**Outdoor 126 kV SF6 circuit breaker, live-tank**

**Who needs it**
- Utilities renewing 110 kV substation bays. It switches load and fault current in all three phases together, on the old breaker's foundations.

**Ratings**
- 126 kV, 50 Hz, 3150 A; breaks 40 kA and carries it for 3 s.
- Withstands 230 kV for one minute and 550 kV impulse. At least 1100 mm of air to earth and between phases; 3906 mm of creepage on each insulator.

**Operation**
- Open, close and open again after the charging supply is lost.
- Contacts part within 50 ms of the command and meet within 100 ms.
- Recharged within 20 s, drawing at most 5 A at 220 V DC; by hand with at most 300 N.
- Two trip circuits; release by hand; no closing release while closed. Position, stored energy and gas state readable from outside.

**What it fits**
- Phases 1700 mm apart. Line clamps with nine 18 mm holes on a 50 mm grid, pulling 1250 N lengthwise, 750 N crosswise and 1000 N vertically.
- Plinths 700 mm high, in two rows 2900 mm apart. Each row has two pairs of M20 bolts: 260 mm within a pair, 1580 mm between pairs.
- Lowest insulator edge at least 2250 mm above ground.
- Earth strip with two M12 bolts, 40 mm apart.
- At most 4.4 m long, 5.5 m above the plinths and 2000 kg.

**Environment**
- Outdoors, -20 to +40 °C; control enclosure IP54.
- Gas overpressure must be released away from the operator's side.

**Business**
- 300 a year; works cost at most €24,000.
- We are a switchgear maker with machining, sheet-metal, welding and assembly halls. Foundries, forges, moulders, ceramic works, heat treaters, platers, winders and catalogue suppliers are within reach.

The designer's answer:

## What the bay asks for

The plinths give 700 mm of height, so the insulators must start at least 1550 mm above them. I put the beam's top at 1650 and the porcelain at 1685, or 2385 above ground.

Line pull is the main static load. At the top terminal, 1250 N acts 2.92 m above the porcelain's foot: 3650 N·m. On a porcelain wall of 260/212 mm (section modulus 963 cm³) that is 3.8 MPa. Three such pulls tip the breaker with 3 × 1250 × 4.605 = 17.3 kN·m. Its weight resists with 1500 × 9.81 × 0.85 = 12.5 kN·m, so the anchor bolts must hold the rest.

## Choosing the layout

| Choice | Alternative | Why the alternative loses |
|---|---|---|
| One interrupter on one support insulator per pole | Two interrupters in series | A second 1460 mm housing brings 4720 mm to 6180; the limit is 5500 |
| One drive, with rods to three poles | A drive per pole | Nine release coils instead of three, and three charging gears: against the cost aim |
| Energy in latched springs | Hydraulic accumulator | Its pressure must be kept up by a pump; a latch holds a spring without supply |
| Puffer helped by the arc's heat | Puffer alone, say to 1 MPa | 1 MPa × 12 850 mm² × 3 poles = 38.5 kN, twice the opening spring's greatest force |
| Rotating shaft through the gas seal | Sliding rod | A 35 mm shaft turning 60° rubs over 18 mm; a rod would rub over the whole 120 mm stroke |

The poles stand on an inverted channel, 400 × 300 mm of 4 mm sheet, open below for the linkage and closed by screwed covers. The drive hangs under its middle, in a cabinet.

## Carrying 3150 A, then breaking 40 kA

Current runs through outer contacts; the arc burns on inner ones. The outer contacts part after 25 mm of the 120 mm stroke, the arcing contacts after 40.

The narrowest solid section in the main path is the crown of 24 copper fingers: 1540 mm² at its waist, so 2.0 A/mm² in service and 26 A/mm² at 40 kA. No thread carries main current: joints are welded, or plated and bolted, and louvre bands carry it from the sliding cylinder.

The cylinder slides over a fixed piston and pushes gas into a heating chamber behind the PTFE nozzle. A strong arc shuts the valve between them. A relief valve then opens at 0.5 MPa, so that the drive needn't work against the arc's pressure. Three pistons at 0.5 MPa still push back with 19.3 kN, more than the 15 kN or so that the opening spring gives at the contacts once the arc burns: the stroke under a full fault must be worked out before release.

## Energy for open, close, open

- Opening spring: 5.3 to 19 kN over 123 mm, (5.3 + 19)/2 × 0.123 = 1490 J.
- Closing spring: 8.8 to 25.2 kN over 140 mm, 2380 J. It moves the contacts and charges the opening spring, so it needs the larger store.

With both charged, the breaker should open, close and open without its motor. A cam lifts a roller on the main shaft and holds it for 26° of dwell while the trip latch falls in. Behind its nose the cam drops away, so the breaker can trip at once.

The roller presses on the trip latch with 19 × 117/64 = 35 kN, but only 7.2 mm beside its pivot. At the 150 mm tail this leaves 1.7 kN, less 0.6 kN from the latch's own spring. A half-shaft holds that and a small coil can turn it.

The gear motor turns at 75 rpm through (84/18) × (66/18) = 17.1 to 1: one charging turn takes 13.7 s. By hand, the spring resists most with 19.5 kN at a lever of 66 mm: 1287/(17.1 × 0.3) = 251 N before friction.

While the breaker is closed, a lever resting on the main shaft blocks the closing latch, for coil and button alike.

## Keeping gas in and rain out

The filling pressure is 0.6 MPa gauge. Each porcelain end has two O-rings. A cast box under each pole holds the crank; its flat walls are 15 mm thick. A disc in it bursts at 1.1 MPa and vents through a tube to the beam's rear, away from the switches and buttons.

## Materials and processes at 300 a year

| Pieces | Material | Process and what it asks |
|---|---|---|
| Beam, feet | S235 | Laser and brake: one sheet thickness, square folds; galvanised |
| Insulators | Porcelain | Turned, glazed, fired; ends ground, flanges cemented on |
| Crank boxes, insulator flanges, lower supports, caps | A356 | Sand casting: draft, fillets, cores; 900 poles a year suit patterns |
| Terminals, plates, contact carriers | 6061-T6 | Milled or turned; tinned or silvered |
| Finger crown, tulip | CuCr1Zr | Turned, then slit into springy fingers |
| Arc tips | Tungsten-copper | Sintered, brazed on |
| Pull rods | Wound glass-epoxy | Sawn tube, glued and pinned fittings |
| Shafts, pins | Mostly 42CrMo4 | Turned, hardened, ground |
| Cam, latches, gears | Case-hardening steel | Milled or hobbed, then hardened |
| Drive side plates | 6061-T6 | Bored; dowels keep the bearings in line |
| Cabinet | Stainless 304 | Laser, brake, weld, powder coat |

I buy the bearings, freewheel, shock absorbers, gear motor, density relay, bursting discs, contact bands, seals, switches and rail devices.

## Building it on trestles

1. Build each pole on its crank box: support insulator, moving contacts, upper insulator, fixed contacts, cap.
2. Lower the poles onto the beam and bolt them from above. Fit levers, coupling rods and gas pipes through the beam's open ends and underside.
3. Hang the finished drive under the beam, pin its rod and raise the cabinet round it.
4. Add the legs, doors and covers, then evacuate, fill and test. Turnbuckle rods set the contacts' closed position; three screws over each large spring set the speeds.

## Checking against the brief

| Target | Verdict |
|---|---|
| 3150 A; 40 kA, 3 s | To be tested, once the fault stroke is worked out |
| 230 kV and 550 kV | To be tested |
| 1100 mm of air | Met: 1205 to earth, 1310 between phases |
| 3906 mm of creepage | Met: about 4600 on the support, 4900 on the interrupter |
| Open, close, open without charging supply | To be tested; 2380 J less the opening spring's 1490 leaves 890 for contacts, gas and friction |
| Part in 50 ms, meet in 100 | To be tested; estimates are 40 and 70 |
| Recharge in 20 s, at most 5 A | To be tested; 13.7 s and 3.3 A at rated load, but the spring's peak asks about a sixth more than the motor's rated torque, before friction; its maker must confirm speed and current there |
| 300 N by hand | To be tested; about 250 before friction and the gear motor's drag; if these exceed 50, the crank must be longer |
| Two trips, hand release, closing block, indications | Met as drawn: two trip coils on separate supplies, two buttons, the lever on the main shaft; pointer, charge flag and density relay behind glass |
| Phase spacing, line pads, plinth bolts, earth strip | Met: 1700; nine 18 mm holes at 50; M20 at 260, 1580 and 2900; two M12 at 40 |
| Line pulls | To be tested; 3.8 MPa in the porcelain from the lengthwise pull |
| Insulator edge 2250 mm up | Met: 2385 |
| 4.4 m, 5.5 m, 2000 kg | Met: 3.92 m, 4.72 m; 1500 kg specified, about 1700 by adding up the parts |
| -20 to +40 °C, IP54 | To be tested, after the beam is sealed |
| Overpressure away from the operator | Met at the front, with its switches and buttons; missed at the rear, where the spring is charged by hand and the position is read. Before release, ducts wide enough not to choke a burst must carry the three outlets along the beam to its ends, away from both doors |
| €24,000 | Not costed; the single drive, sand castings, folded beam and catalogue parts serve it |

These weak spots stay open:

- The open gap between arcing contacts is 68 mm, shorter than the 77 mm at the main contacts, so a flashover would start at the arcing contacts. The field there is still to be worked out.
- Both large springs reach about 700 MPa with the curvature factor. They are specified in 51CrV4, coiled hot, peened and preset; their maker must work out the fatigue life.
- The beam's end covers have no seals; water may enter and drain there, and dust can reach the cabinet through the drive rod's opening. They and the bottom covers need gaskets.
- Changing a large spring needs a jack through the cabinet floor. Even spent, the closing spring pushes with 8.8 kN, so the service kit must have a jack screw for each shock absorber's thread, M45 × 1.5 and M64 × 2, where it can't slip. The spring is changed only in a press with at least 100 mm of travel: it takes the load before the tube's base is unbolted, and lets the closing spring out over 8.8 × 140/(25.2 - 8.8) = 75 mm.

The model still lacks the ducts for the three burst outlets, the gaskets of the end and bottom covers, and the jack screws.

design.py (build123d, millimetres) builds the pieces and their assembly, and ends with product, the parts list, where each made piece names the folder of its shop programs. Its other words: bodies: what moves as one, the first standing still; joins: how the copies of a body hold; joints: a tree, each at 0 in the pose drawn; stops: copies that meet at the end of a range; loops: pins that close a linkage; couples: gears, screws, belts and cables; followers: pushed along until they touch; springs: their two ends; order: each copy with the way it comes from, and how far; show: about six seconds of the product at work; stands: false if it is held, hung or bolted down; mounted: what a wall, door or bench holds; carries: the load of its use; yearly: how many are made in a year; spec: the ratings, loads, sizes and flows of such a product; drives: what moves each axis; tools: tool points with their payload; harnesses: wires and cables with their ends, holds and runs, cut to length; fills: oil, gas, sand, potting or vacuum in a vessel, not drawn. Part 1 of 10:

FILE: design.py
"""Outdoor 126 kV live-tank SF6 circuit breaker with a three-pole spring drive, drawn closed and charged.

All shafts lie along y. Their pieces are drawn as seen from the front, with z toward the viewer;
a size that ends in _W is a distance forward of the beam's middle plane (w = -y).
"""

import functools
import math
from typing import NamedTuple

from build123d import *


def polar(radius, angle, about=(0, 0)):
    return (about[0] + radius * math.cos(math.radians(angle)), about[1] + radius * math.sin(math.radians(angle)))


def heading(start, end):
    return math.degrees(math.atan2(end[1] - start[1], end[0] - start[0]))


def swung(point, angle, about=(0, 0)):
    return polar(math.dist(about, point), heading(about, point) + angle, about)


def shifted(point, by):
    return (point[0] + by[0], point[1] + by[1])


def around(at, spots):
    return [shifted(at, spot) for spot in spots]


def bolt_circle(diameter, count, start=0, about=(0, 0)):
    return [polar(diameter / 2, start + 360 * k / count, about) for k in range(count)]


def grid(xs, ys):
    return [(x, y) for x in xs for y in ys]


class Absorber(NamedTuple):
    """An oil shock absorber: its threaded body, its rod, and the button that reaches so far out of the body."""

    thread: float
    pitch: float
    length: float
    stroke: float
    rod: float
    button: float
    reach: float

    @property
    def threaded(self):
        return -3, round(0.4 * self.thread) - self.length


# ---- Legs and feet
LEG_X, LEG_SIZE, LEG_WALL = 1450, 120, 4
FOOT_LENGTH, FOOT_WIDTH, FOOT_HEIGHT, FOOT_T = 1700, 200, 65, 5
FOOT_HOLE_D, FOOT_HOLE_Y = 120, 710
ANCHOR_LENGTH, ANCHOR_WIDTH, ANCHOR_T = 320, 120, 10
ANCHOR_HOLES = grid((-130, 130), (0,))  # for M20 foundation bolts
FOOT_TOP = ANCHOR_T + FOOT_HEIGHT
FOOT_RAIL_LENGTH, FOOT_RAIL_WIDTH, FOOT_RIB_T, RIB_SNIPE = 1400, 25, 12, 12
FOOT_RAIL_X, FOOT_RIB_Y = (FOOT_WIDTH - FOOT_RAIL_WIDTH) / 2, (LEG_SIZE - LEG_WALL) / 2
GUSSET_T = 8
HEAD_WIDTH, HEAD_DEPTH, HEAD_T, HEAD_X = 230, 380, 15, 1490
HEAD_HOLES = grid((-70, 70), (-130, 130))
TOWING_EYE_D, TOWING_EYE_T, TOWING_EYE_Y, TOWING_EYE_Z = 84, 12, -345, 44
EARTH_PITCH, EARTH_Y, EARTH_CLAMP_LENGTH, EARTH_CLAMP_WIDTH, EARTH_CLAMP_T = 40, -290, 80, 40, 8  # bar end 40: two M12, for a strip up to 10 thick
EARTH_HOLES = grid((-EARTH_PITCH / 2, EARTH_PITCH / 2), (0,))
BOND_WIDTH, BOND_T, BOND_HEIGHT, BOND_REACH = 80, 5, 70, 48  # 400 mm2 of copper lead 40 kA for 3 s from the beam to each leg
BOND_BOLT_X, BOND_BOLT_RISE, BOND_BOLT_YS = HEAD_X + 35, 50, (-EARTH_PITCH / 2, EARTH_PITCH / 2)

# ---- Beam
POLE_PITCH = 1700
POLE_XS = (-POLE_PITCH, 0, POLE_PITCH)
BEAM_LENGTH, BEAM_HEIGHT, BEAM_Z = 3920, 300, 1350
BEAM_DEPTH, BEAM_T, BEAM_BEND, BEAM_LIP = 400, 4, 5, 30
BEAM_TOP, BEAM_W = BEAM_Z + BEAM_HEIGHT, BEAM_DEPTH / 2
BEAM_MOUTH, LEG_LENGTH = BEAM_DEPTH - 2 * BEAM_LIP, BEAM_Z - HEAD_T - FOOT_TOP
CROSS_T, CROSS_WIDTH, CENTRE_PLATE_LENGTH = 10, 250, 900  # the bottom covers lap over these plates
BEAM_RIB_HEIGHT, BEAM_RIB_T, BEAM_RIB_XS = 80, 8, (-HEAD_X, -180, 190, HEAD_X)
BOND_X = HEAD_X + BEAM_RIB_T / 2
SEAT_BAR_LENGTH, SEAT_BAR_WIDTH, SEAT_BAR_T, SEAT_BAR_BEVEL = 400, 50, 12, 3.5  # two under each pole
SHAFT_WAY, SHAFT_WAY_W = 44, 157  # the gap through which a pole's shaft drops into the beam
COVER_T, BELLY_T, BELLY_WIDTH, BELLY_SCREW_Y = 3, 1, 376, 179
INNER_BELLY, INNER_BELLY_X, OUTER_BELLY, OUTER_BELLY_X = 930, 907, 350, 1783  # bottom covers
INNER_BELLY_HOLES = grid((-430, 0, 430), (-BELLY_SCREW_Y, BELLY_SCREW_Y))
OUTER_BELLY_HOLES = grid((-120, 120), (-BELLY_SCREW_Y, BELLY_SCREW_Y))
BELLY_SCREWS = [(side * x + u, v) for side in (-1, 1) for x, spots in ((INNER_BELLY_X, INNER_BELLY_HOLES), (OUTER_BELLY_X, OUTER_BELLY_HOLES)) for u, v in spots]
END_SCREW_IN, END_SCREW_RISE = 25, 90
END_SCREWS = grid((END_SCREW_IN - BEAM_LENGTH / 2, BEAM_LENGTH / 2 - END_SCREW_IN), [BEAM_Z + BEAM_HEIGHT / 2 + s * END_SCREW_RISE for s in (-1, 1)])
GREEN_AT, GREEN_D = (193, 1493), 248
GAUGE_AT, BEZEL_D, BEZEL_T, GAUGE_HOLE, GAUGE_GLASS_D, GAUGE_GLASS_T = (-1005, 1526), 190, 8, 142, 154, 4
FLAT_SEAL_T, FLAT_SEAL_ROOM = 1.5, 1.2  # flat gaskets, free and squeezed
COVER_W = BEAM_W + FLAT_SEAL_ROOM
REAR_COVER_AT, REAR_COVER_D, FILL_COVER_D = (80, 1495), 200, 120
REAR_COVER_T, REAR_COVER_GAP, COVER_SPACER_D = 5, 12, 12  # each rear cover stands off its pole's vent as a baffle
BAFFLE_W = COVER_W + COVER_T + REAR_COVER_GAP
FLUE_D, FLUE_WALL, FLUE_SLANT, FLUE_COLLAR_D, FLUE_COLLAR_T = 60, 2, 30, 76, 10  # the vent tube from each bursting disc through the rear wall
FLUE_BORE, FLUE_SEAL_D, FLUE_SEAL_T, FLUE_SEAL_ROOM, MEMBRANE_D, MEMBRANE_T = FLUE_D - 2 * FLUE_WALL, 68, 6, 4, 76, 0.3
COVER_LAP, COVER_SCREW_IN = 24, 11  # a round cover's overlap, and its screws from the rim
VENT_AT, VENT_HOLE = (1188, -120), 40.3  # gland hole M40

# ---- Pole, outside
BOX_PLATE, BOX_CORNER, BOX_PLATE_T, BOX_SEAT_D, BOX_SEAT = 380, 15, 25, 376, 35
BOX_BOLTS = grid((-165, 165), (-165, 165))
FLANGE_D, FLANGE_T, SUPPORT_FLANGE_H, HOUSING_FLANGE_H = 380, 26, 90, 115
FLANGE_BOLTS = bolt_circle(340, 8, 22.5)
PORCELAIN_WALL, CEMENT_GAP = 24, 5
SHED_COUNT, SHED_STEP, SHED_TIP, SHED_TOP_SLOPE, SHED_UNDER_SLOPE = 27, 15, 3, 12, 6  # large and small in turn
SHED_ROOT = 3  # the small blends at each shed's root and rim are narrow cones
SUPPORT_LENGTH, SUPPORT_CORE, SUPPORT_SHED, SUPPORT_FIRST, SUPPORT_PITCH = 1385, 260, 412, 146, 42
HOUSING_LENGTH, HOUSING_CORE, HOUSING_SHED, HOUSING_FIRST, HOUSING_PITCH = 1460, 296, 458, 171, 43
MID_PLATE_D, MID_PLATE_T, MID_PLATE_EDGE, TOP_FLANGE_T = 390, 25, 1, 30
MID_PLATE_BORE, TOP_FLANGE_BORE, PILOT = 160, 124, 4  # PILOT: the length of the spigots that centre both sides of the interrupter
REGISTER_D, REGISTER_H, REGISTER_PLAY = 316, 3, 0.15  # the ring on each interrupter flange that centres a plate on the insulator
REGISTER_GROOVE = (REGISTER_D - 14, REGISTER_D, REGISTER_H + 0.5)  # inner and outer diameter, depth
SUPPORT_Z = BEAM_TOP + BOX_SEAT
MID_Z = SUPPORT_Z + SUPPORT_LENGTH
HOUSING_Z = MID_Z + MID_PLATE_T
TOP_Z = HOUSING_Z + HOUSING_LENGTH
CAP_Z = TOP_Z + TOP_FLANGE_T
CORD, GROOVES = 5.3, {5.3: (7, 4.1), 3.55: (4.8, 2.7)}  # O-rings; width and depth of the groove for each cord
SUPPORT_RINGS, HOUSING_RINGS, CAP_RING = (220, 240), (256, 276), 140  # their bores
LIVE_EDGE = 3  # rounds the terminals against corona
TERMINAL_SINK, FLANGE_EDGE = 0.5, 1  # chamfers at the pads' holes, so that no burr lifts a line clamp, and round a support flange's turned face
TERMINAL_T, TERMINAL_GRID, TERMINAL_EDGE, TERMINAL_HOLE = 20, 50, 25, 18  # nine-hole line terminal pad
LOWER_TERMINAL_WIDTH, LOWER_TERMINAL_REACH, LUG_REACH = 245, 390, 242
LOWER_TERMINAL_BOLTS = grid((-80, 0, 80), (-218,))
TOP_TERMINAL_TIP, TOP_TERMINAL_REACH = 156, 360
TOP_TERMINAL_SCREWS = grid((-112, 112), (-103,))
TERMINAL_FLANGE_BOLTS = FLANGE_BOLTS[5:7]
PLAIN_FLANGE_BOLTS = FLANGE_BOLTS[:5] + FLANGE_BOLTS[7:]
CAP_D, CAP_T, CAP_H = 210, 14, 70
CAP_BOLTS = bolt_circle(184, 6)
FLANGE_TAP, TOP_TAP, EYE_TAP, CARTRIDGE_TAP = 30, 20, 31, 17  # depths of blind threads

# ---- Crank box and linkage
SWING, OVERTRAVEL, END_TRAVEL = 60, 1.5, 2  # degrees of every shaft from open to closed; beyond, while the latch falls in; to the stop
INNER_CRANK, OUTER_CRANK, DRIVE_CRANK = 120, 110, 125
STROKE = round(2 * INNER_CRANK * math.sin(math.radians(SWING / 2)))
SHAFT_X, SHAFT_Z = INNER_CRANK * math.cos(math.radians(SWING / 2)), 1495
SHAFT_AT = (SHAFT_X, SHAFT_Z)
COUPLING_ANGLE, COUPLING_SPREAD, DRIVE_ANGLE = 90 - SWING / 2, 14, 160
LINK_W, LEVER_T, POLE_HEX = 140, 20, 30
LEVER_W = LINK_W - LEVER_T / 2
BOX_ROOM_W, BOX_WALL, BOX_FACE_W, BOX_BACK_W, BOX_DRAFT = 45, 15, 70, -84, 1.5  # the flat walls bend with 60 MPa at the filling pressure
BOX_COLLAR_X, BOX_COLLAR_W, BOX_COLLAR_T = 143, 80, 8  # left as cast under the plate
BOX_LAND = BOX_PLATE - 20  # the plate bears on the beam with this square; a gasket lies in the rebate round it
SEAL_BEARING, SEAL_BEARING_W, SHAFT_FLOAT = "NCF3008", 38, 0.4  # every shaft floats so much along its axis
BOX_NEEDLES, BOX_RACE, BOX_BEARING_W, BOX_RELIEF_D, BOX_RELIEF = (29, 38, 20), (25, 28.96, 20), -52, 32, 3  # the race passes through the inner crank's hexagon
POLE_NECK_D, POLE_SHOULDER_D, SEAL_LAND_D, HEX_LEAD = 28, 46, 35, 2  # the bearing goes on over the seal's land without touching it
PINCH_AT, PINCH_REACH, PINCH_HALF, PINCH_SLIT = 35, 47, 26, 3  # the slit lug by which a pole lever is clamped
DISC_AT, DISC_THREAD, DISC_TAP, DISC_BORE, DISC_FLATS, DISC_HEAD = (5, -190), 64, 17, 50, 70, 14  # the bursting disc, which blows out at the rear
BOX_AXIS, SHAFT_END_W, END_TAP = (SHAFT_X, SHAFT_Z - BEAM_TOP), LEVER_W + LEVER_T - 0.5, 20
SEAL_SPIGOT, SEAL_FLANGE_D, SEAL_FLANGE_T, SEAL_NOSE = 78, 122, 12, 40
SEAL_SCREWS, SEAL_TAP = bolt_circle(106, 4, 45), 15
SEAL_RING, SEAL_CORD = 85, 3.55
SEAL_CLIP_D, SEAL_CLIP_T, SEAL_CLIP_GROOVE, SEAL_LIP = 71, 2.5, 2.65, 7.5  # DIN 472 behind the bearing
STUFFING_D, STUFFING_FLOOR, DISC_SPRING_H, THRUST_RING_H, PACKING_H, PACKING_LIP = 50, -5, 3, 5, 19, 1.2
GLAND_SEAT = STUFFING_FLOOR + DISC_SPRING_H + THRUST_RING_H + PACKING_H
GLAND_THREAD, GLAND_NOSE, GLAND_LENGTH, GLAND_FLATS, GLAND_HEAD = 52, 6, SEAL_NOSE - GLAND_SEAT + 1, 55, 6
CLEVIS_SIZE, CLEVIS_GAP, CLEVIS_THROAT, CLEVIS_LENGTH, CLEVIS_TAP, FORK_ROOT = 45, 21, 70, 100, 34, 8.5
HAND_MARK_AT, HAND_MARK_D, HAND_MARK = (0, 85), 8, 1
LINK_ROD_D, LINK_ROD_WALL, LINK_ROD_START, LINK_ROD_THREAD = 30, 4, 71, 60
ROD_FLATS, ROD_FLAT_LENGTH = 27, 25  # each rod is a turnbuckle: a sixth of a turn is 0.7 mm
COUPLING_ROD, DRIVE_ROD = POLE_PITCH - 2 * LINK_ROD_START, 253
ROD_FLATS_FROM = {"Coupling rod": (COUPLING_ROD - ROD_FLAT_LENGTH) / 2, "Drive rod": 70}
LINK_PIN_D, LINK_PIN_TAP, LINK_BUSH_D, PIN_HEAD_D, PIN_HEAD = 20, 17, 23, 27, 4
PIN_CLIP, PIN_CLIP_MOUTH, PIN_CLIP_BOW, PIN_CLIP_LUG, PIN_GROOVE, PIN_END = (15, 29.4, 1.5), 12.6, 3, 8, 1.55, 4  # DIN 6799 15
FITTING_D, FITTING_FLATS, FITTING_SOCKET, FITTING_LENGTH, FITTING_DOWEL = 50, 44, 55, 125, 90
FITTING_NOSE, FITTING_THROAT, FITTING_FLAT_END = 20, 46, 28
PULL_ROD_D, PULL_ROD_WALL, ROD_PIN_D, DOWEL_D = 40, 6, 16, 8
CRANK_PIN_Z = SHAFT_Z + STROKE / 2

# ---- Interrupter, closed; heights above the middle plate
EYE_H, ROD_H, WEB_H, PISTON_H, CYLINDER_H, PARTITION_H, HEAD_H = 315, 345, 375, 527, 485, 685, 805
CROWN_H, SEAT_H, TUBE_H, PIN_TIP_H = 849, 924, 1025, 843  # the main contacts part after 25 mm of the stroke, the arcing contacts after 40
GUIDE_LENGTH, GUIDE_D, GUIDE_PLAY, LOWER_GUIDE_H, UPPER_GUIDE_H, WEB_T = 15, 43, 0.1, 355, 536, 25  # split PTFE rings in grooves guide the rod
ROD_D, ROD_NECK, ROD_BORE, ROD_STUD, ROD_SOCKET = 40, 36, 24, 17, 31
ROD_LENGTH, ROD_VENT, VENT_D, LOCK_PIN_AT, LOCK_PIN_D = HEAD_H + ROD_STUD - ROD_H, 170, 16, 55, 6  # the vents stay between the two guides
EYE_SEAT, EYE_THREAD, EYE_STUD, EYE_NOSE, EYE_FLAT_END = ROD_H - EYE_H, 27, 26, 18, 23
LOWER_SUPPORT_D, LOWER_SUPPORT_T, SUPPORT_BORE, WEB_PORTS, WEB_PORT_D = 224, 15, 112, bolt_circle(76, 8), 19
SUPPORT_WINDOWS = ((70, 50), (150, 50), (EYE_H, 30))  # height and diameter; the last is the way in for the rod pin
LOWER_SUPPORT_SCREWS = bolt_circle(200, 6)
PISTON_LENGTH, PISTON_SPIGOT, PISTON_THREAD, PISTON_PILOT, PISTON_PILOT_D = 18, 14, 122, 22, 118
BAND_WIDTH, BAND_T, CONTACT_BANDS, PISTON_RING_AT = 12, 1.5, (494, 511), 3
CYLINDER_D, CYLINDER_BORE, HEAD_WEB, HEAD_BEVEL = 145, 134, 10, 3.5
VALVE_HUB, VALVE_T, VALVE_LIFT, PARTITION_T, VALVE_PLATE_D, RELIEF_PLATE_BORE = 60, 2, 6, 15, 89, 91
VALVE_PORTS, RELIEF_PORTS, BLAST_PORTS, EXHAUST_PORTS = bolt_circle(75, 16), bolt_circle(103, 24, 3.75), bolt_circle(64, 12), bolt_circle(80, 6)
VALVE_PORT_D, RELIEF_PORT_D, BLAST_PORT_D, EXHAUST_PORT_D = 11, 9, 9, 32  # each valve opens 1520 mm2, an eighth of the piston
SLEEVE_H = PARTITION_H + PARTITION_T + VALVE_T + VALVE_LIFT
RELIEF_H = PISTON_H - PISTON_PILOT - VALVE_T
RELIEF_D, RELIEF_WIRE, RELIEF_LENGTH = 110, 9, RELIEF_H - WEB_H
NOSE_D, NOSE_LENGTH, NOZZLE_D, NOZZLE_FOOT_D, NOZZLE_SEAT, NOZZLE_FOOT, RING_THREAD, RING_LENGTH = 110, 80, 78, 90, 23, 37, 94, 18
NOZZLE_LENGTH, NOZZLE_INLET, THROAT_D, THROAT_START, THROAT_END, AUX_NOZZLE_LENGTH, AUX_THROAT_D = 172, 74, 21, 87, 107, 103, 22
SPANNER_HOLES, SPANNER_HOLE_D, SPANNER_HOLE_DEPTH = bolt_circle(85, 2), 3, 5
TULIP_THREAD, TULIP_FOOT, TULIP_LENGTH, TULIP_D, TULIP_BORE, TULIP_TIP, TULIP_GARTERS = 46, 20, 76, 35, 22, 14, (66, 71)
TULIP_FLATS, TULIP_CORNERS, TULIP_HEXAGON = 41, 44, (22, 30)
TULIP_GRIP, CROWN_GRIP = 0.04, 0.06  # off their bores as made; the garter springs give the force, and draw each free finger in by 0.5 and 0.9 more
GARTER_COIL, GARTER_WIRE, GARTER_GROOVE, GARTER_SUNK = 4, 0.9, 4.2, 2
ARC_PIN_D, ARC_TIP_LENGTH, ARC_SPIGOT, ARC_FLATS, ARC_COLLAR, SEAT_WEB, SEAT_HOLE = 20, 50, 12, 27, 12, 15, 16.2
FIXED_D, FIXED_WALL, SHIELD_D, SHIELD_THREAD, SEAT_THREAD_LENGTH, SEAT_BORE, CROWN_SOCKET = 160, 8, 180, 172, 18, 120, 35
CROWN_D, CROWN_BORE, CROWN_WAIST, CROWN_HEAD, CROWN_FLANGE_D, CROWN_FLANGE_T = 130, 116, 125, 34, 160, 8
CROWN_SCREWS, CROWN_TAP = bolt_circle(145, 6), 16
CROWN_LENGTH, GARTERS, SHIELD_NOSE, SHIELD_LIP = SEAT_H - CROWN_H + CROWN_SOCKET, (30, 24, 18, 12, 6), CROWN_H - SEAT_H - 8, 7
TUBE_LENGTH, TUBE_HOLES, TUBE_HOLE_D = HOUSING_LENGTH - TUBE_H + 2 * PILOT, (85, 175, 265), 40

# ---- Gas system
GAS_Z, GAS_PORT_X, GAS_FACE_Y, GAS_THREAD = GAUGE_AT[1], -45, 65, 22
DISC_OUTLET_D, DISC_OUTLET, FLUE_AT, FLUE_Y = 54, 10, shifted(DISC_AT, (0, BEAM_TOP)), GAS_FACE_Y + DISC_HEAD + FLUE_SEAL_ROOM + FLUE_COLLAR_T
FLUE_ANGLE, FLUE_LENGTH = heading(FLUE_AT, REAR_COVER_AT), (COVER_W - FLUE_Y) / math.cos(math.radians(FLUE_SLANT))
FLUE_MOUTH_AT = polar(FLUE_LENGTH * math.sin(math.radians(FLUE_SLANT)), FLUE_ANGLE, FLUE_AT)
BOX_PORT, PORT_TAP, PORT_CORD, PORT_SEAT_D, PORT_SEAT = (GAS_PORT_X, GAS_Z - BEAM_TOP), 14, 2, 27, 1.6
UNION_LENGTH, UNION_SOCKET, PIPE_D, PIPE_WALL, PIPE_BEND = 45, 15, 10, 1.5, 25
BLOCK_LEFT, BLOCK_RIGHT, BLOCK_LOW, BLOCK_HIGH, BLOCK_DEPTH, BRACKET_T = -80, 110, -20, 55, 50, 8
GALLERY_D, PLUG_THREAD, PLUG_TAP = 18.5, 20, 12
BLOCK_PORTS = (-50, 90, 50)  # for the left, middle and right pole, from the relay's axis
PIPE_YS, PIPE_END_Y = (145, 145, 168), GAS_FACE_Y + UNION_LENGTH - UNION_SOCKET
BLOCK_SCREWS = grid((-25, 70), (40,))
CLIP_WIDTH, CLIP_T, CLIP_LINER, CLIP_SCREW_AT, CLIP_GRIP = 15, 0.7, 1.3, 14.5, 1.5  # P-clip 10 x 15
CLIP_W = -PIPE_YS[2] - PIPE_D / 2 - CLIP_LINER - CLIP_T
CABLE_Z = 1430  # of the density relay's cable along the beam
PIPE_CLIPS, CABLE_CLIPS = grid(range(-650, 1400, 500), (GAS_Z - CLIP_SCREW_AT,)), grid((-480, -800), (CABLE_Z - CLIP_SCREW_AT,))
CLIP_SPOTS = PIPE_CLIPS + CABLE_CLIPS
HAT_LENGTH, HAT_CROWN, HAT_WIDTH, HAT_EDGE, HAT_HEIGHT, HAT_T = 100, 40, 30, 9, BEAM_W - BEAM_T + CLIP_W, 3  # bracket under each clip

# ---- Cabinet
CABINET_X, CABINET_WIDTH, CABINET_Z = 58, 716, 200
CABINET_W, SHEET, FRAME_RETURN = 320, 1.5, 40
ROOF_WIDTH, ROOF_DEPTH, ROOF_SKIRT, ROOF_T, FLOOR_T = 748, 720, 32, 2, 2
PACKER_T, FOAM_T, FOAM_WIDTH = 2, 3, 12  # a packer between roof and beam bears the bolts, and a foam frame round it keeps the rain out
ROOF_SEAL = (ROOF_WIDTH - 12, BEAM_DEPTH - 20, 20)  # its length, width and corner
FRAME_SEAL_T, FRAME_SEAL_ROOM = 6, 4  # foam between roof and door frames, free and squeezed
ROOF_Z = BEAM_Z - PACKER_T
FLOOR_TOP, CEILING = CABINET_Z + FLOOR_T, ROOF_Z - ROOF_T
CABINET_LEFT, CABINET_RIGHT = CABINET_X - CABINET_WIDTH / 2, CABINET_X + CABINET_WIDTH / 2
HANG_IN, HANG_YS = 17, (-130, 0, 130)
CABINET_SCREWS = grid((CABINET_LEFT + HANG_IN, CABINET_RIGHT - HANG_IN), HANG_YS)
DOOR_AT, DOOR_WIDTH, DOOR_HEIGHT, DOOR_CORNER, DOOR_OPEN = (70, 749), 672, 1090, 25, 110
DOOR_W, DOOR_RIM, DOOR_LAP, COLLAR_H, STRIP_T, GASKET_T = 340.5, 18, 16, 15, 2, 8  # DOOR_W: the inside of its skin
HINGE_D, HINGE_LENGTH, HINGE_RISE, HINGE_PIN = 16, 100, 360, 20
HINGE_AT = (DOOR_AT[0] + DOOR_WIDTH / 2 + HINGE_D / 2, -CABINET_W - HINGE_D / 2)
FRONT_LOCK, REAR_LOCKS, LOCK_HOLE, ESCUTCHEON_T = (-265, -21), grid((-265,), (235, -310)), 22.5, 2  # from the door's middle
SIGHT_AT, SIGHT_HOLE = (257, -429), 98
WINDOW_AT, WINDOW_WIDTH, WINDOW_HEIGHT = (-12, 11), 210, 150
STAY_LENGTH, STAY_T, STAY_HOLE, STAY_Z, STAY_PLATE_T, STAY_SLOT_Y = 250, 3, 10.2, 236, 4, -294
STAY_PIVOT = shifted(HINGE_AT, (-120, 22))
STAY_SHUT_X, STAY_OPEN_X = (x - math.sqrt(STAY_LENGTH**2 - (y - STAY_SLOT_Y) ** 2) for x, y in (STAY_PIVOT, swung(STAY_PIVOT, DOOR_OPEN, HINGE_AT)))
HATCH_Z, HATCH_WIDTH, HATCH_HEIGHT, HATCH_STAND, HATCH_COLLAR, HATCH_CORNER = 753, 540, 1074, 43, 40, 25
HATCH_SCREWS, HATCH_POST_D, POST_TAP = grid((-238, 238), (-480, 0, 480)), 14, 12
GLAND_AT = (37, -255)
FLOOR_VENT_AT = (200, 60)  # air enters here, rises past the heater and leaves through the beam
JACK_THREAD, JACK_PLUG_FLATS, JACK_PLUG_LENGTH = 75, 84, 11  # a screwed plug under each spring, for a jack and to change its shock absorber
WALL_EARTH_AT, EARTH_BAR_T = (230, 300), 5  # y and z on the right wall
EARTH_BAR_LENGTH, EARTH_BAR_X, EARTH_LUGS = 200, CABINET_RIGHT - SHEET - EARTH_CLAMP_T - EARTH_BAR_T, grid(range(-150, -49, 25), (0,))
WELD_STUD, WELD_FLANGE_T, LUG_T = 16, 1, 1  # ISO 13918 PT M6, and the ring lug on it
DOOR_STUD_AT, WALL_STUD_AT, HATCH_STUD_AT, HATCH_WALL_STUD_AT = (340, 1000), (-255, 870), (170, 1150), (255, 1180)  # earth straps
CRANK_D, CRANK_WALL, CRANK_BEND, CRANK_SHANK, CRANK_THROW, CRANK_HANDLE = 22, 4, 45, 240, 300, 160  # hand crank
SOCKET_D, SOCKET_HEX, SOCKET_SEAT, GRIP_LENGTH = 32, 30, 20, 110
STOWED_AT, STOWED_STAND, STOWED_CLIPS = (-150, 1220), 30, (90, 180)  # it hangs by its shank inside the rear door
STATION_CABLE_D, RELAY_CABLE_D = 34, 10

# ---- Spring drive
DRIVE_Z, SHAFT_SPACING, PLATE_T, TOP_PLATE_T = SHAFT_Z - DRIVE_ROD - 2 * LINK_ROD_START, 160, 25, 25
MAIN_AT, CAM_AT = (SHAFT_X, DRIVE_Z), (SHAFT_X + SHAFT_SPACING, DRIVE_Z)
FRONT_W, REAR_W = 75, -65  # the inner faces of the side plates
FRONT_FACE_W, REAR_FACE_W, REAR_SHOULDER_W = FRONT_W + PLATE_T, REAR_W - PLATE_T, REAR_W + SHAFT_FLOAT
PLATE_LEFT, PLATE_RIGHT, DECK_LEFT, DECK_TOP, DECK_T = -210, 380, -115, 900, 20
DECK_Z = DECK_TOP - DECK_T
HANGER_BOLTS = grid((-145, 225, 320), (-40, 30))
TOP_SCREWS = grid((-190, -20, 180, 360), (CEILING - TOP_PLATE_T / 2,))
TOP_DOWELS, TOP_DOWEL_D, TOP_DOWEL = grid((-105, 270), (CEILING - TOP_PLATE_T / 2,)), 10, 40  # they keep the bores of both side plates in line
(DOWEL_HOLE_AT, DOWEL_SLOT_AT), DOWEL_SLOT = TOP_DOWELS, 14  # in each side plate one dowel has a reamed hole, the other a slot that points at it
DECK_SCREW_XS, OPENING_DECK_RIGHT, CLOSING_DECK_LEFT, MOTOR_WAY_W = (-100, 90, 140, 365), 102, 128, 40  # each spring has a deck of its own
DECK_SCREWS, DECK_HOLES = grid(DECK_SCREW_XS, (DECK_Z + DECK_T / 2,)), grid(DECK_SCREW_XS, (-FRONT_W - PLATE_T / 2,))
ROD_WAY_AT, ROD_WAY = (-7, -LINK_W), (96, 64)
CABLE_WAY_AT, CABLE_WAY_D = (-250, 110), 20.3  # gland hole M20
SHAFT_D, INNER_HEX, OUTER_HEX, COLLAR_D, AUX_HEX = 45, 46, 38, 56, 13
ROLLER_ARM, ROLLER_ANGLE, ROLLER_D, ROLLER_LEVER_T, ROLLER_LEVER_WS = 75, -78, 64, 15, (36, -41)
ROLLER_AT = polar(ROLLER_ARM, ROLLER_ANGLE, MAIN_AT)
ROLLER_W = ROLLER_LEVER_WS[1] + ROLLER_LEVER_T
ROLLER_SPAN, NEEDLES = ROLLER_LEVER_WS[0] - ROLLER_W, (40, 50, 30)
CAM_W, CAM_T, CAM_RISE, CAM_DWELL, PAST_CENTRE = 4, 30, 128, 26, 6  # the dwell holds the roller up while hook and half-shaft fall in
CATCH_RADIUS, CATCH_D, PROP_LENGTH, PROP_T = 90, 35, 118, 15  # the cam's catch roller and the closing latch
CATCH_WIDTH, CATCH_STUD_D, CATCH_STUD = 19.5, 16, 32.5
BACKSTOP, BACKSTOP_RACES, BACKSTOP_ROLLERS = (45, 100, 36), (56, 70, 86), (11, 10)  # a roller freewheel on the camshaft; its rollers' diameter and count
BACKSTOP_FACE_W, BACKSTOP_LIP = REAR_SHOULDER_W + BACKSTOP[2], 2
BACKSTOP_HOUSING_D, BACKSTOP_FLANGE_D, BACKSTOP_FLANGE_T, BACKSTOP_SPIGOT, BACKSTOP_SCREWS = 120, 170, 15, 3, bolt_circle(146, 4, 45)
BACKSTOP_GROOVE = (BACKSTOP[1] - 1, BACKSTOP_HOUSING_D, BACKSTOP_SPIGOT + 0.5)  # centres the housing on the rear plate: inner and outer diameter, depth
KEY_WIDTH, KEY_HEIGHT, KEY_LENGTH, KEYWAY, HUB_KEYWAY, KEY_W = 14, 9, 32, 5.5, 3.8, BACKSTOP_FACE_W - BACKSTOP[2] / 2  # DIN 6885 A
PROP_AT, PROP_W = shifted(CAM_AT, (-PROP_LENGTH, CATCH_RADIUS)), CAM_W + CAM_T + 5
HOOK_PIVOT, HOOK_NORMAL, HOOK_SWING, HOOK_TAIL, HOOK_TAIL_DEPTH, HOOK_BELLY = (-86, -46), -19, 9, 150, 28, 116
HOOK_AT, HOOK_W, HOOK_T, HOOK_SPRING_ARM = shifted(MAIN_AT, HOOK_PIVOT), -24, 25, 105
HOOK_SEAT, HOOK_JOURNAL, HOOK_BUSH_D, END_PLAY, ROLLER_PIN_SEAT, PROP_DOWEL = 45, 35, 39, 0.2, 30, 5
HOOK_RESET, HOOK_THROAT = 0.5, 40  # the hook swings so many degrees past its place, so that the half-shaft can turn in over its tail
STOP_ROD_D, STOP_ROD_SEAT, STOP_ROD_PLAY, BUMPER_D, BUMPER_BORE, BUMPER_LENGTH = 18, 12, 0.2, 50, 17, 40
HOOK_FLANK = ((-40, -HOOK_TAIL_DEPTH), (35, -HOOK_BELLY))
THROW_STOP = shifted(HOOK_FLANK[0], swung((80, -BUMPER_D / 2), heading(*HOOK_FLANK)))
STOP_ROD_AT = shifted(HOOK_AT, swung(THROW_STOP, -HOOK_SWING))
BUMPER_W = HOOK_W + (HOOK_T - BUMPER_LENGTH) / 2
RESET_DAMPER, RESET_ARM = Absorber(30, 1.5, 53, 8.5, 12, 12, 8.5), 110  # it catches the hook's tail as the hook comes home
RESET_WIDTH, RESET_T, RESET_NOSE, RESET_REACH, RESET_SCREW_XS = 45, 25, 25, HOOK_W + HOOK_T / 2 - REAR_W, (-12, 12)
RESET_AXIS, TAIL_Z = (HOOK_AT[0] - RESET_ARM, -HOOK_W - HOOK_T / 2), HOOK_AT[1] - HOOK_TAIL_DEPTH
RESET_TOP = TAIL_Z - (RESET_ARM + RESET_WIDTH / 2) * math.sin(math.radians(HOOK_RESET))
RESET_DAMPER_Z, RESET_SCREWS = RESET_TOP - 0.8, [(RESET_AXIS[0] + x, RESET_TOP - RESET_T / 2) for x in RESET_SCREW_XS]
RESET_PRESSED = RESET_DAMPER_Z + RESET_DAMPER.reach - TAIL_Z
RELEASE_SHAFT_D, RELEASE_JOURNAL, HALF_SHAFT_LAP = 20, 16, 10
HALF_SHAFT_AT = shifted(HOOK_AT, (-HOOK_TAIL - 0.4, RELEASE_SHAFT_D / 2))
RELEASE_ARM, RELEASE_HALF, RELEASE_T, RELEASE_SPRING_ARM = 45, 6, 15, 30
GUARD_STAND, GUARD_T, GUARD_STUD, GUARD_TAP, GUARD_NOTCH = 95, 4, 10, 14, (23, 30)
GUARD_W, GUARD_FACE_W = FRONT_FACE_W + GUARD_STAND, FRONT_FACE_W + GUARD_STAND + GUARD_T
GUARD_LEFT, GUARD_RIGHT, GUARD_TOP, GUARD_POSTS = -235, 385, 1300, grid((-125, 362), (950, 1200))
DECK_W, APRON_LEFT, APRON_RIGHT, APRON_LOW, APRON_SLOT = LINK_W + 115, -70, 335, 310, (40, 190)  # the spring guard, and its slot for the charge flag
APRON_SCREWS = grid((0, 180, 280), (DECK_Z + DECK_T / 2,))
PUSH_ROD_D, PUSH_ROD_PLAY, PUSH_CONE_D, PUSH_ARM, PUSH_STROKE, PUSH_IDLE, PUSH_STUD = 10, 0.2, 24, 30, 22, 4, 10  # the rods that release by hand
PUSH_BESIDE, PUSH_TIP_D, PUSH_TIP_W, PUSH_SHOULDER_W = RELEASE_HALF + PUSH_ROD_D / 2 + PUSH_ROD_PLAY, 8, FRONT_W - 1, FRONT_FACE_W + PUSH_STROKE
PUSH_RODS = [shifted(HALF_SHAFT_AT, (-PUSH_BESIDE, PUSH_ARM)), shifted(PROP_AT, (PUSH_ARM, -PUSH_BESIDE))]  # trip, close
BUTTON_THREAD, BUTTON_STEM, BUTTON_GUIDE_D, BUTTON_GUIDE_H, BUTTON_POCKET, KNOB_GAP = 22, 14, 28, 16, 2, 1
KNOB_W = GUARD_FACE_W + BUTTON_GUIDE_H + KNOB_GAP + PUSH_STROKE
BUTTON_SPRING_D, BUTTON_WIRE, BUTTON_SPRING_LENGTH = 13.5, 1, KNOB_W - GUARD_FACE_W + BUTTON_POCKET
INTERLOCK_AT, INTERLOCK_HALF, INTERLOCK_T, INTERLOCK_SWING = shifted(MAIN_AT, (-52, 33)), 10, 6, 6
INTERLOCK_GUIDE, INTERLOCK_SOLE = polar(55, 25), 74  # a second screw, in a slot, keeps the lever flat
STOP_ARM, STOP_ARM_LAP, STOP_ARM_WIDTH, STOP_ARM_HUB, STOP_ARM_T, STOP_ARM_GAP = 35, 7, 12, 16, 12, 0.3  # on the closing latch's shaft
STOP_ARM_W, INTERLOCK_REACH = FRONT_W - 0.5 - STOP_ARM_T, math.sqrt(math.dist(INTERLOCK_AT, PROP_AT) ** 2 - STOP_ARM**2)
INTERLOCK_ANGLE = heading(INTERLOCK_AT, PROP_AT) + math.degrees(math.atan2(STOP_ARM, INTERLOCK_REACH))  # the arm pushes straight at the lever's pivot
INTERLOCK_SCREWS = around(INTERLOCK_AT, [(0, 0), INTERLOCK_GUIDE])
COIL_SIZE, COIL_AXIS, COIL_LENGTH, COIL_STROKE, COIL_NOSE = 48, 35, 88, 10, 14  # along a release solenoid, sizes count from the tip of its pin at rest
COIL_W = FRONT_FACE_W + COIL_AXIS
YOKE_T, YOKE_EAR, COIL_HOLES = 6, 16, grid((-27, 27), (COIL_NOSE + COIL_LENGTH / 2,))
CORE_D, CORE_THREAD, CORE_START, CORE_SEAT, CORE_END, CORE_CONE = 22, 12, 6, COIL_NOSE + YOKE_T, 50, 60
CONE_MOUTH, CONE_TIP, PLUNGER_PLAY, PLUNGER_END = 19, 8, 0.15, COIL_NOSE + COIL_LENGTH + COIL_STROKE
PUSH_PIN_D, PUSH_PIN_SEAT, PUSH_PIN_LENGTH, PUSH_PIN_GROOVE, PUSH_PIN_CLIP = 5, 4.97, 64, 4, 0.7
BOBBIN_D, BOBBIN_BARREL, BOBBIN_FLANGE, BOBBIN_LENGTH = 46, 25, 2, COIL_LENGTH - 2 * YOKE_T
COILS = [(shifted(HALF_SHAFT_AT, (RELEASE_ARM, RELEASE_HALF)), 0), (shifted(HALF_SHAFT_AT, (-RELEASE_ARM, -RELEASE_HALF)), 180), (shifted(PROP_AT, (-RELEASE_ARM, RELEASE_HALF)), 0)]  # trip 1, trip 2, close
COIL_SCREWS = [shifted(tip, swung(hole, angle)) for tip, angle in COILS for hole in COIL_HOLES]
RETURN_D, RETURN_WIRE, RETURN_LENGTH, RETURN_POCKET, SEAT_SIZE, SEAT_HEAD = 10, 1.2, 28, 2, 20, 8
HOOK_SPRING_D, HOOK_WIRE, HOOK_SPRING_LENGTH, PAD_T, PAD_SPIGOT, PAD_STEM_D, PAD_STEM, POST_FLATS = 30, 5, 100, 4, 8, 10, 12, 30
HOOK_SPRING_AT = (HOOK_AT[0] - HOOK_SPRING_ARM, -HOOK_W - HOOK_T / 2, HOOK_AT[1] + PAD_T)
POST_LENGTH = CEILING - TOP_PLATE_T - HOOK_SPRING_AT[2] - HOOK_SPRING_LENGTH
SEAT_REACH = RETURN_LENGTH - RETURN_POCKET + SEAT_SIZE / 2
RETURN_SPRINGS = [(shifted(at, (RELEASE_SPRING_ARM, way * (RELEASE_HALF - RETURN_POCKET))), way * 90) for at, way in ((HALF_SHAFT_AT, -1), (PROP_AT, 1))]
SPRING_CRANK, SPRING_CRANK_HUB, SPRING_CRANK_HEAD, SPRING_CRANK_T, CRANK_PIN_D, CRANK_PIN_ROOT = 70, 39, 30, 25, 30, 1
CRANK_WASHER, CRANK_DOWEL, CRANK_DOWEL_ANGLE = (32, 54, 1.5), 70, 120  # the thrust washer behind the closing rod; the cross pin in the crank's hub
SPRING_CRANK_W, CRANK_PIN_END = LEVER_W - END_PLAY - CRANK_WASHER[2] - SPRING_CRANK_T, SPRING_CRANK_T + CRANK_WASHER[2] + LEVER_T + 2 * END_PLAY
CHARGED_ANGLE = 90 + PAST_CENTRE
CRANK_PIN_AT, OUTPUT_PIN_AT, DRIVE_PIN_AT = polar(SPRING_CRANK, CHARGED_ANGLE, CAM_AT), polar(DRIVE_CRANK, DRIVE_ANGLE, MAIN_AT), polar(DRIVE_CRANK, DRIVE_ANGLE, SHAFT_AT)
LIMIT_FREE, LIMIT_PRESSED, LIMIT_TRAVEL, LIMIT_AXIS, LIMIT_HOLES = 21, 4, 6, 12.5, grid((-10, 10), (0,))  # the limit switch's plunger
LIMIT_LAG, LIMIT_PLUNGER_D = 9, 8  # the switch stands so many degrees beyond the latched crank, which works it only once it is past dead centre
LIMIT_ANGLE, (HEAD_ALONG, HEAD_BESIDE) = CHARGED_ANGLE + LIMIT_LAG, polar(SPRING_CRANK, LIMIT_LAG)
LIMIT_AT = polar(HEAD_ALONG + math.sqrt(SPRING_CRANK_HEAD**2 - (HEAD_BESIDE - LIMIT_PLUNGER_D / 2) ** 2) + LIMIT_FREE - LIMIT_PRESSED, LIMIT_ANGLE, CAM_AT)
LIMIT_SCREWS = [shifted(LIMIT_AT, swung(hole, LIMIT_ANGLE + 90)) for hole in LIMIT_HOLES]
CHECK_SIZE, CHECK_HOLES, CHECK_PLUNGER, CHECK_FREE = (27.8, 15.9, 10.3), [(-11.1, 5.15), (11.1, -5.15)], 6.3, 10.75  # V3 microswitch that checks the closing latch
CHECK_TAB, CHECK_COMMON, CHECK_CONTACTS, CHECK_PRESSED, CHECK_TRAVEL = 8, -9, (4.5, -1.5), 1.8, 2.2
CHECK_ARM, CHECK_ARM_WIDTH, CHECK_STAND, CHECK_STUD, CHECK_TAP = 72, 8, 30, 6, 8
CHECK_AT = shifted(PROP_AT, (RELEASE_HALF + CHECK_FREE - CHECK_PRESSED, CHECK_ARM - CHECK_PLUNGER))
CHECK_SCREWS = [shifted(CHECK_AT, swung(hole, 90)) for hole in CHECK_HOLES]
LAMP_AT, LAMP_HOLES = (-125, 1275), grid((-55, 55), (0,))
CLOSING_ROD, CLOSING_SPRING_D, CLOSING_WIRE, CLOSING_TUBE_D, CLOSING_TUBE = 640, 178, 26, 190, 585
OPENING_ROD, OPENING_SPRING_D, OPENING_WIRE, OPENING_TUBE_D, OPENING_TUBE = 545, 166, 23, 180, 520
OPENING_X, OPENING_BAR_T, TUBE_WALL, TUBE_PLAY, SPRING_PLATE_T, SPRING_LUG = -8, 10, 3, 0.7, 20, 45
CLOSING_WINDOW, OPENING_WINDOW = (65, CLOSING_TUBE - 70), (60, OPENING_TUBE - 90)
CLOSING_AXIS, OPENING_AXIS = (CAM_AT[0], -LINK_W), (OPENING_X, -LINK_W)
SPRING_SPIGOT, SPRING_LUG_D, SPRING_LUG_TOP, SPRING_FORK_FLOOR, FLAG_TAP = 12, 64, SPRING_LUG + 25, 16, 10
SPRING_PLATE_PLAY, SLIDE_RING_T, SLIDE_RING_WIDTH = 2, 1.5, 10
SEAT_RING_T, SETTING, SETTING_SCREW = 15, 6, 45  # three screws set each spring's seat ring from 0 to 12 under its deck, and so the contacts' speed
CLOSING_SETTERS, OPENING_SETTERS = ([polar(coil / 2, angle, axis) for angle in (18, 162, 270)] for coil, axis in ((CLOSING_SPRING_D - CLOSING_WIRE, CLOSING_AXIS), (OPENING_SPRING_D - OPENING_WIRE, OPENING_AXIS)))
SPRING_TOP, SLIDE_RING_Z = DECK_Z - SETTING - SEAT_RING_T, -(SPRING_PLATE_T + SLIDE_RING_WIDTH) / 2
CLOSING_PIN_AT = (CAM_AT[0], CRANK_PIN_AT[1] - math.sqrt(CLOSING_ROD**2 - (CRANK_PIN_AT[0] - CAM_AT[0]) ** 2))
OPENING_PIN_Z, OPENED_PIN_Z = (z - math.sqrt(OPENING_ROD**2 - (x - OPENING_X) ** 2) for x, z in (OUTPUT_PIN_AT, swung(OUTPUT_PIN_AT, SWING, MAIN_AT)))
OPENING_PIN_AT = (OPENING_X, OPENING_PIN_Z)
CLOSING_SEAT_Z, OPENING_SEAT_Z = CLOSING_PIN_AT[1] - SPRING_LUG, OPENING_PIN_Z - SPRING_LUG
LONG_PIN_GRIP = CLEVIS_SIZE + 2 * OPENING_BAR_T + 1
BUFFER, DAMPER = Absorber(64, 2, 140, 50, 19, 48, 75), Absorber(45, 1.5, 95, 25, 12.7, 34, 44)  # they end the opening and the closing stroke
BUFFER_FLANGE_D, DAMPER_FLANGE_D, TUBE_FLANGE_T, ABSORBER_BASE_T, SPARE_STROKE = 224, 234, 12, 20, 1
BUFFER_BOLTS, DAMPER_BOLTS, BASE_DRAIN = bolt_circle(202, 6, 30), bolt_circle(212, 6), (0, 70)
BUFFER_BASE_Z, OPEN_STOP_Z = DECK_Z - OPENING_TUBE, OPENED_PIN_Z - SPRING_LUG - SPRING_PLATE_T
DAMPER_BASE_Z, SPENT_Z = DECK_Z - CLOSING_TUBE, DRIVE_Z - SPRING_CRANK - CLOSING_ROD - SPRING_LUG - SPRING_PLATE_T
BUFFER_Z, DAMPER_Z = (end + size.stroke - SPARE_STROKE - size.reach for end, size in ((OPEN_STOP_Z, BUFFER), (SPENT_Z, DAMPER)))
STOP_COLLAR_D, STOP_COLLAR_H, STOP_COLLAR_FLATS, STOP_COLLAR_FLAT_H = 84, OPEN_STOP_Z - BUFFER_BASE_Z, 80, 20
FLAG_WIDTH, FLAG_HEIGHT, FLAG_T, FLAG_REACH, FLAG_STRAP, FLAG_NECK, FLAG_SCREWS = 70, 60, 3, 135, 30, 22, grid((0,), (-45, -70))
WHEEL_MODULE, WHEEL_TEETH, GEAR_MODULE, GEAR_TEETH, PINION_TEETH, BACKLASH = 3, 84, 2.5, 66, 18, 0.2
WHEEL_W, WHEEL_T, GEAR_W, GEAR_T, LAY_HEX, MOTOR_HEX = -148, 30, -114, 20, 24, 19
LAY_AT = shifted(CAM_AT, (0, -WHEEL_MODULE * (WHEEL_TEETH + PINION_TEETH) / 2))
MOTOR_AT = shifted(LAY_AT, (0, -GEAR_MODULE * (GEAR_TEETH + PINION_TEETH) / 2))
MOTOR_HEAD, MOTOR_HOLES = 104, [(-42, 0), (42, 0), (-42, -42), (42, -42)]
MOTOR_SLOT, AUX_SLOT = 28, 20  # motor and auxiliary switch drop out of the rear plate through these
HOOD_LEFT, HOOD_RIGHT, HOOD_LOW, HOOD_TOP, HOOD_W, HOOD_GAP = 121, 395, 810, 1255, REAR_FACE_W - GUARD_STAND, 2  # the gear guard
HOOD_POSTS, HOOD_CRANK_HOLE, HOOD_NOTCH = grid((165, 362), (845, 1230)), 36, 10  # the notch clears the main shaft
HOOD_SLOT, HOOD_SLOTS = (100, 6), grid((200, 316), range(900, 1201, 25))
RATCHET_R, RATCHET_ROOT, RATCHET_T, RATCHET_ANGLE = 55, 44, 20, 120
RATCHET_W = WHEEL_W - 0.5 - RATCHET_T
PAWL_PIVOT, PAWL_LIFT, PAWL_TAIL, PAWL_TOE, PAWL_SPRING_AT = (50, -58), 12, 55, 5, (10, 36)

PAWL_AT, PAWL_ANGLE = shifted(CAM_AT, swung(PAWL_PIVOT, RATCHET_ANGLE)), RATCHET_ANGLE - PAWL_LIFT
PAWL_TOE_AT = polar(PAWL_TAIL, heading(CAM_AT, PAWL_AT) - PAWL_LIFT, PAWL_AT)
PAWL_SPRING_FOOT = shifted(PAWL_AT, swung(PAWL_SPRING_AT, PAWL_ANGLE))
PAWL_SEAT_AT = polar(SEAT_REACH, PAWL_ANGLE, PAWL_SPRING_FOOT)
LIFTER_D, STUD_THREAD, STUD_FLATS, STUD_HEAD = 16, 22, 18, 20
LIFTER_LENGTH, END_STUD_LENGTH = REAR_FACE_W - RATCHET_W, LEVER_W + LEVER_T - FRONT_FACE_W
OUTPUT_HUB, OUTPUT_BOSS_D, OUTPUT_BOSS, LEVER_EYE = 38, 68, 27, 22
OUTPUT_FLANK = DRIVE_ANGLE - END_TRAVEL - math.degrees(math.acos((OUTPUT_HUB - LEVER_EYE) / DRIVE_CRANK))
END_STUD_AT = shifted(MAIN_AT, swung((OUTPUT_HUB + LIFTER_D / 2, 65), OUTPUT_FLANK))
LIFTER_AT = polar(PAWL_TOE + LIFTER_D / 2, heading(CAM_AT, PAWL_TOE_AT) + 25, PAWL_TOE_AT)
AUX_AT, AUX_ARM, AUX_ANGLE, AUX_T, AUX_W, STEM_LENGTH = (CABINET_X, DOOR_AT[1] + WINDOW_AT[1]), 60, 142, 8, -106, 190
AUX_LINK, AUX_LINK_T, AUX_LINK_EYE = math.dist(MAIN_AT, AUX_AT), 6, 10
AUX_HOLES, STEM_FLATS, STEM_TAP = bolt_circle(56, 2), 16, 14
WAFER_WIDTH, WAFER_HEIGHT, WAFER_T, WAFER_LEVELS = 70, 50, 8.5, range(17, 108, 10)
DIAL_D, DIAL_POSTS, DIAL_W = 140, around(AUX_AT, grid((47,), (-15, 35))), REAR_FACE_W - STEM_LENGTH
TICK_ANGLES, TICK_START, TICK_END, TICK_WIDTH, TICK_DEPTH = (90, 90 - SWING), 50, 68, 1.5, 0.3
MAIN_COLLAR_W, RELEASE_W, RELEASE_END_W, JOURNAL_END_W = ROLLER_LEVER_WS[0] + ROLLER_LEVER_T, COIL_W - RELEASE_T / 2, COIL_W + RELEASE_T / 2 - 0.5, REAR_W - 22
PUSH_RIM_W, PUSH_RIM = RELEASE_W + RELEASE_T + 0.5 + PUSH_STROKE, 13  # where a push rod's cone ends, and the length of its rim
SHAFT_TAP, SMALL_TAP = 24, 16
HEXAGONS = {
    "Pole shaft": [(POLE_HEX, -LEVER_T / 2, LEVER_T / 2), (POLE_HEX, LEVER_W, SHAFT_END_W)],
    "Main shaft": [(AUX_HEX, AUX_W + 0.5, AUX_W + AUX_T), (INNER_HEX, ROLLER_LEVER_WS[1], MAIN_COLLAR_W), (OUTER_HEX, LEVER_W - OUTPUT_BOSS, SHAFT_END_W)],
    "Camshaft": [(OUTER_HEX, RATCHET_W + 0.5, RATCHET_W + RATCHET_T), (INNER_HEX, CAM_W, CAM_W + CAM_T), (OUTER_HEX, SPRING_CRANK_W, SPRING_CRANK_W + SPRING_CRANK_T)],
    "Layshaft": [(LAY_HEX, WHEEL_W + 0.5, GEAR_W + GEAR_T)],
    **dict.fromkeys(("Half shaft", "Closing latch shaft"), [(AUX_HEX, RELEASE_W, RELEASE_END_W)]),
}
HEX_CORNERS = {13: 14.5, 19: 21.5, 24: 27, 30: 34.2, 38: 43.4, 46: 52.6}  # the turned diameter under each
HEX_FILLET, HUB_FILLET, POCKET_FILLET = 1, 0.8, 1  # in broached hexagons, and at the hubs and in the pockets of pieces that are quenched
PAWL_POCKET_D = RETURN_D + 2 * POCKET_FILLET
ROOT_FILLET = 0.38  # of the module: ISO 53, profile A
CENTRE_DEPTH = 4  # of a 60 degree centre hole

# ---- Controls
CHASSIS_X, CHASSIS_FRONT_Y, CHASSIS_REAR_Y, CHASSIS_HEIGHT, CHASSIS_T = -235, -250, 200, 660, 2
PANEL_WIDTH, RELAY_PANEL_WIDTH, CHASSIS_FOOT = 125, 215, 35
CHASSIS_BOLTS = [(35, CHASSIS_FRONT_Y + 20), (100, CHASSIS_FRONT_Y + 20), (35, CHASSIS_REAR_Y - 20), (190, CHASSIS_REAR_Y - 20)]
PANEL_HOLE, PANEL_XS = 22.5, (38, 90)  # 22 mm hole
PANEL_LAMPS, PANEL_SWITCHES, COUNTER_AT = grid(PANEL_XS, (540,)), grid(PANEL_XS, (470,)), (64, 610)
TERMINALS_A_ROW, ROW_Z, ROW_LENGTH, RAIL_H = 70, 350, 540, 7.5
ROW_YS, DUCT_YS, ROW_SCREWS = (-100, 50), (-175, -25, 125), (-258, 258)
RELAY_RAIL_X, RELAY_RAIL_ZS, RELAY_RAIL_LENGTH, RELAY_RAIL_SCREWS = 112, (570, 430, 290), 196, (-90, 90)
DUCT_WIDTH, DUCT_HEIGHT, DUCT_SLOTS = 40, 50, range(-250, 251, 20)
HEATER_AT, HEATER_HEIGHT, HEATER_HOLES = (112, 110), 70, grid((-72, 72), (0,))
SHELF_X, SHELF_WIDTH, SHELF_REACH, SHELF_TOP, STRIKER_D, STRIKER_LENGTH = 180, 40, 95, CHASSIS_HEIGHT + 8, 20, 43  # for the rear door's switch
DOOR_SWITCH_AT = (SHELF_X, DOOR_W - STRIKER_LENGTH - LIMIT_FREE + LIMIT_PRESSED)
GROMMET_AT, GROMMET_HOLE, CHASSIS_STUDS = (DUCT_YS[1], 640), 20, grid((40, 190), (40,))
SADDLE_H, SADDLE_FLOOR, SADDLE_TIE, SADDLE_TAP = 7, 3, 11, 10  # screw-on mount for a cable tie
TRUNK_Y, TRUNK_LOW = 176, 42
TRUNK_SADDLES, LOW_SADDLE, INNER_SADDLE, PANEL_SADDLE = grid((TRUNK_Y,), (115, 235, 380, 525)), (65, TRUNK_LOW), (-135, 600), (75, TRUNK_LOW)
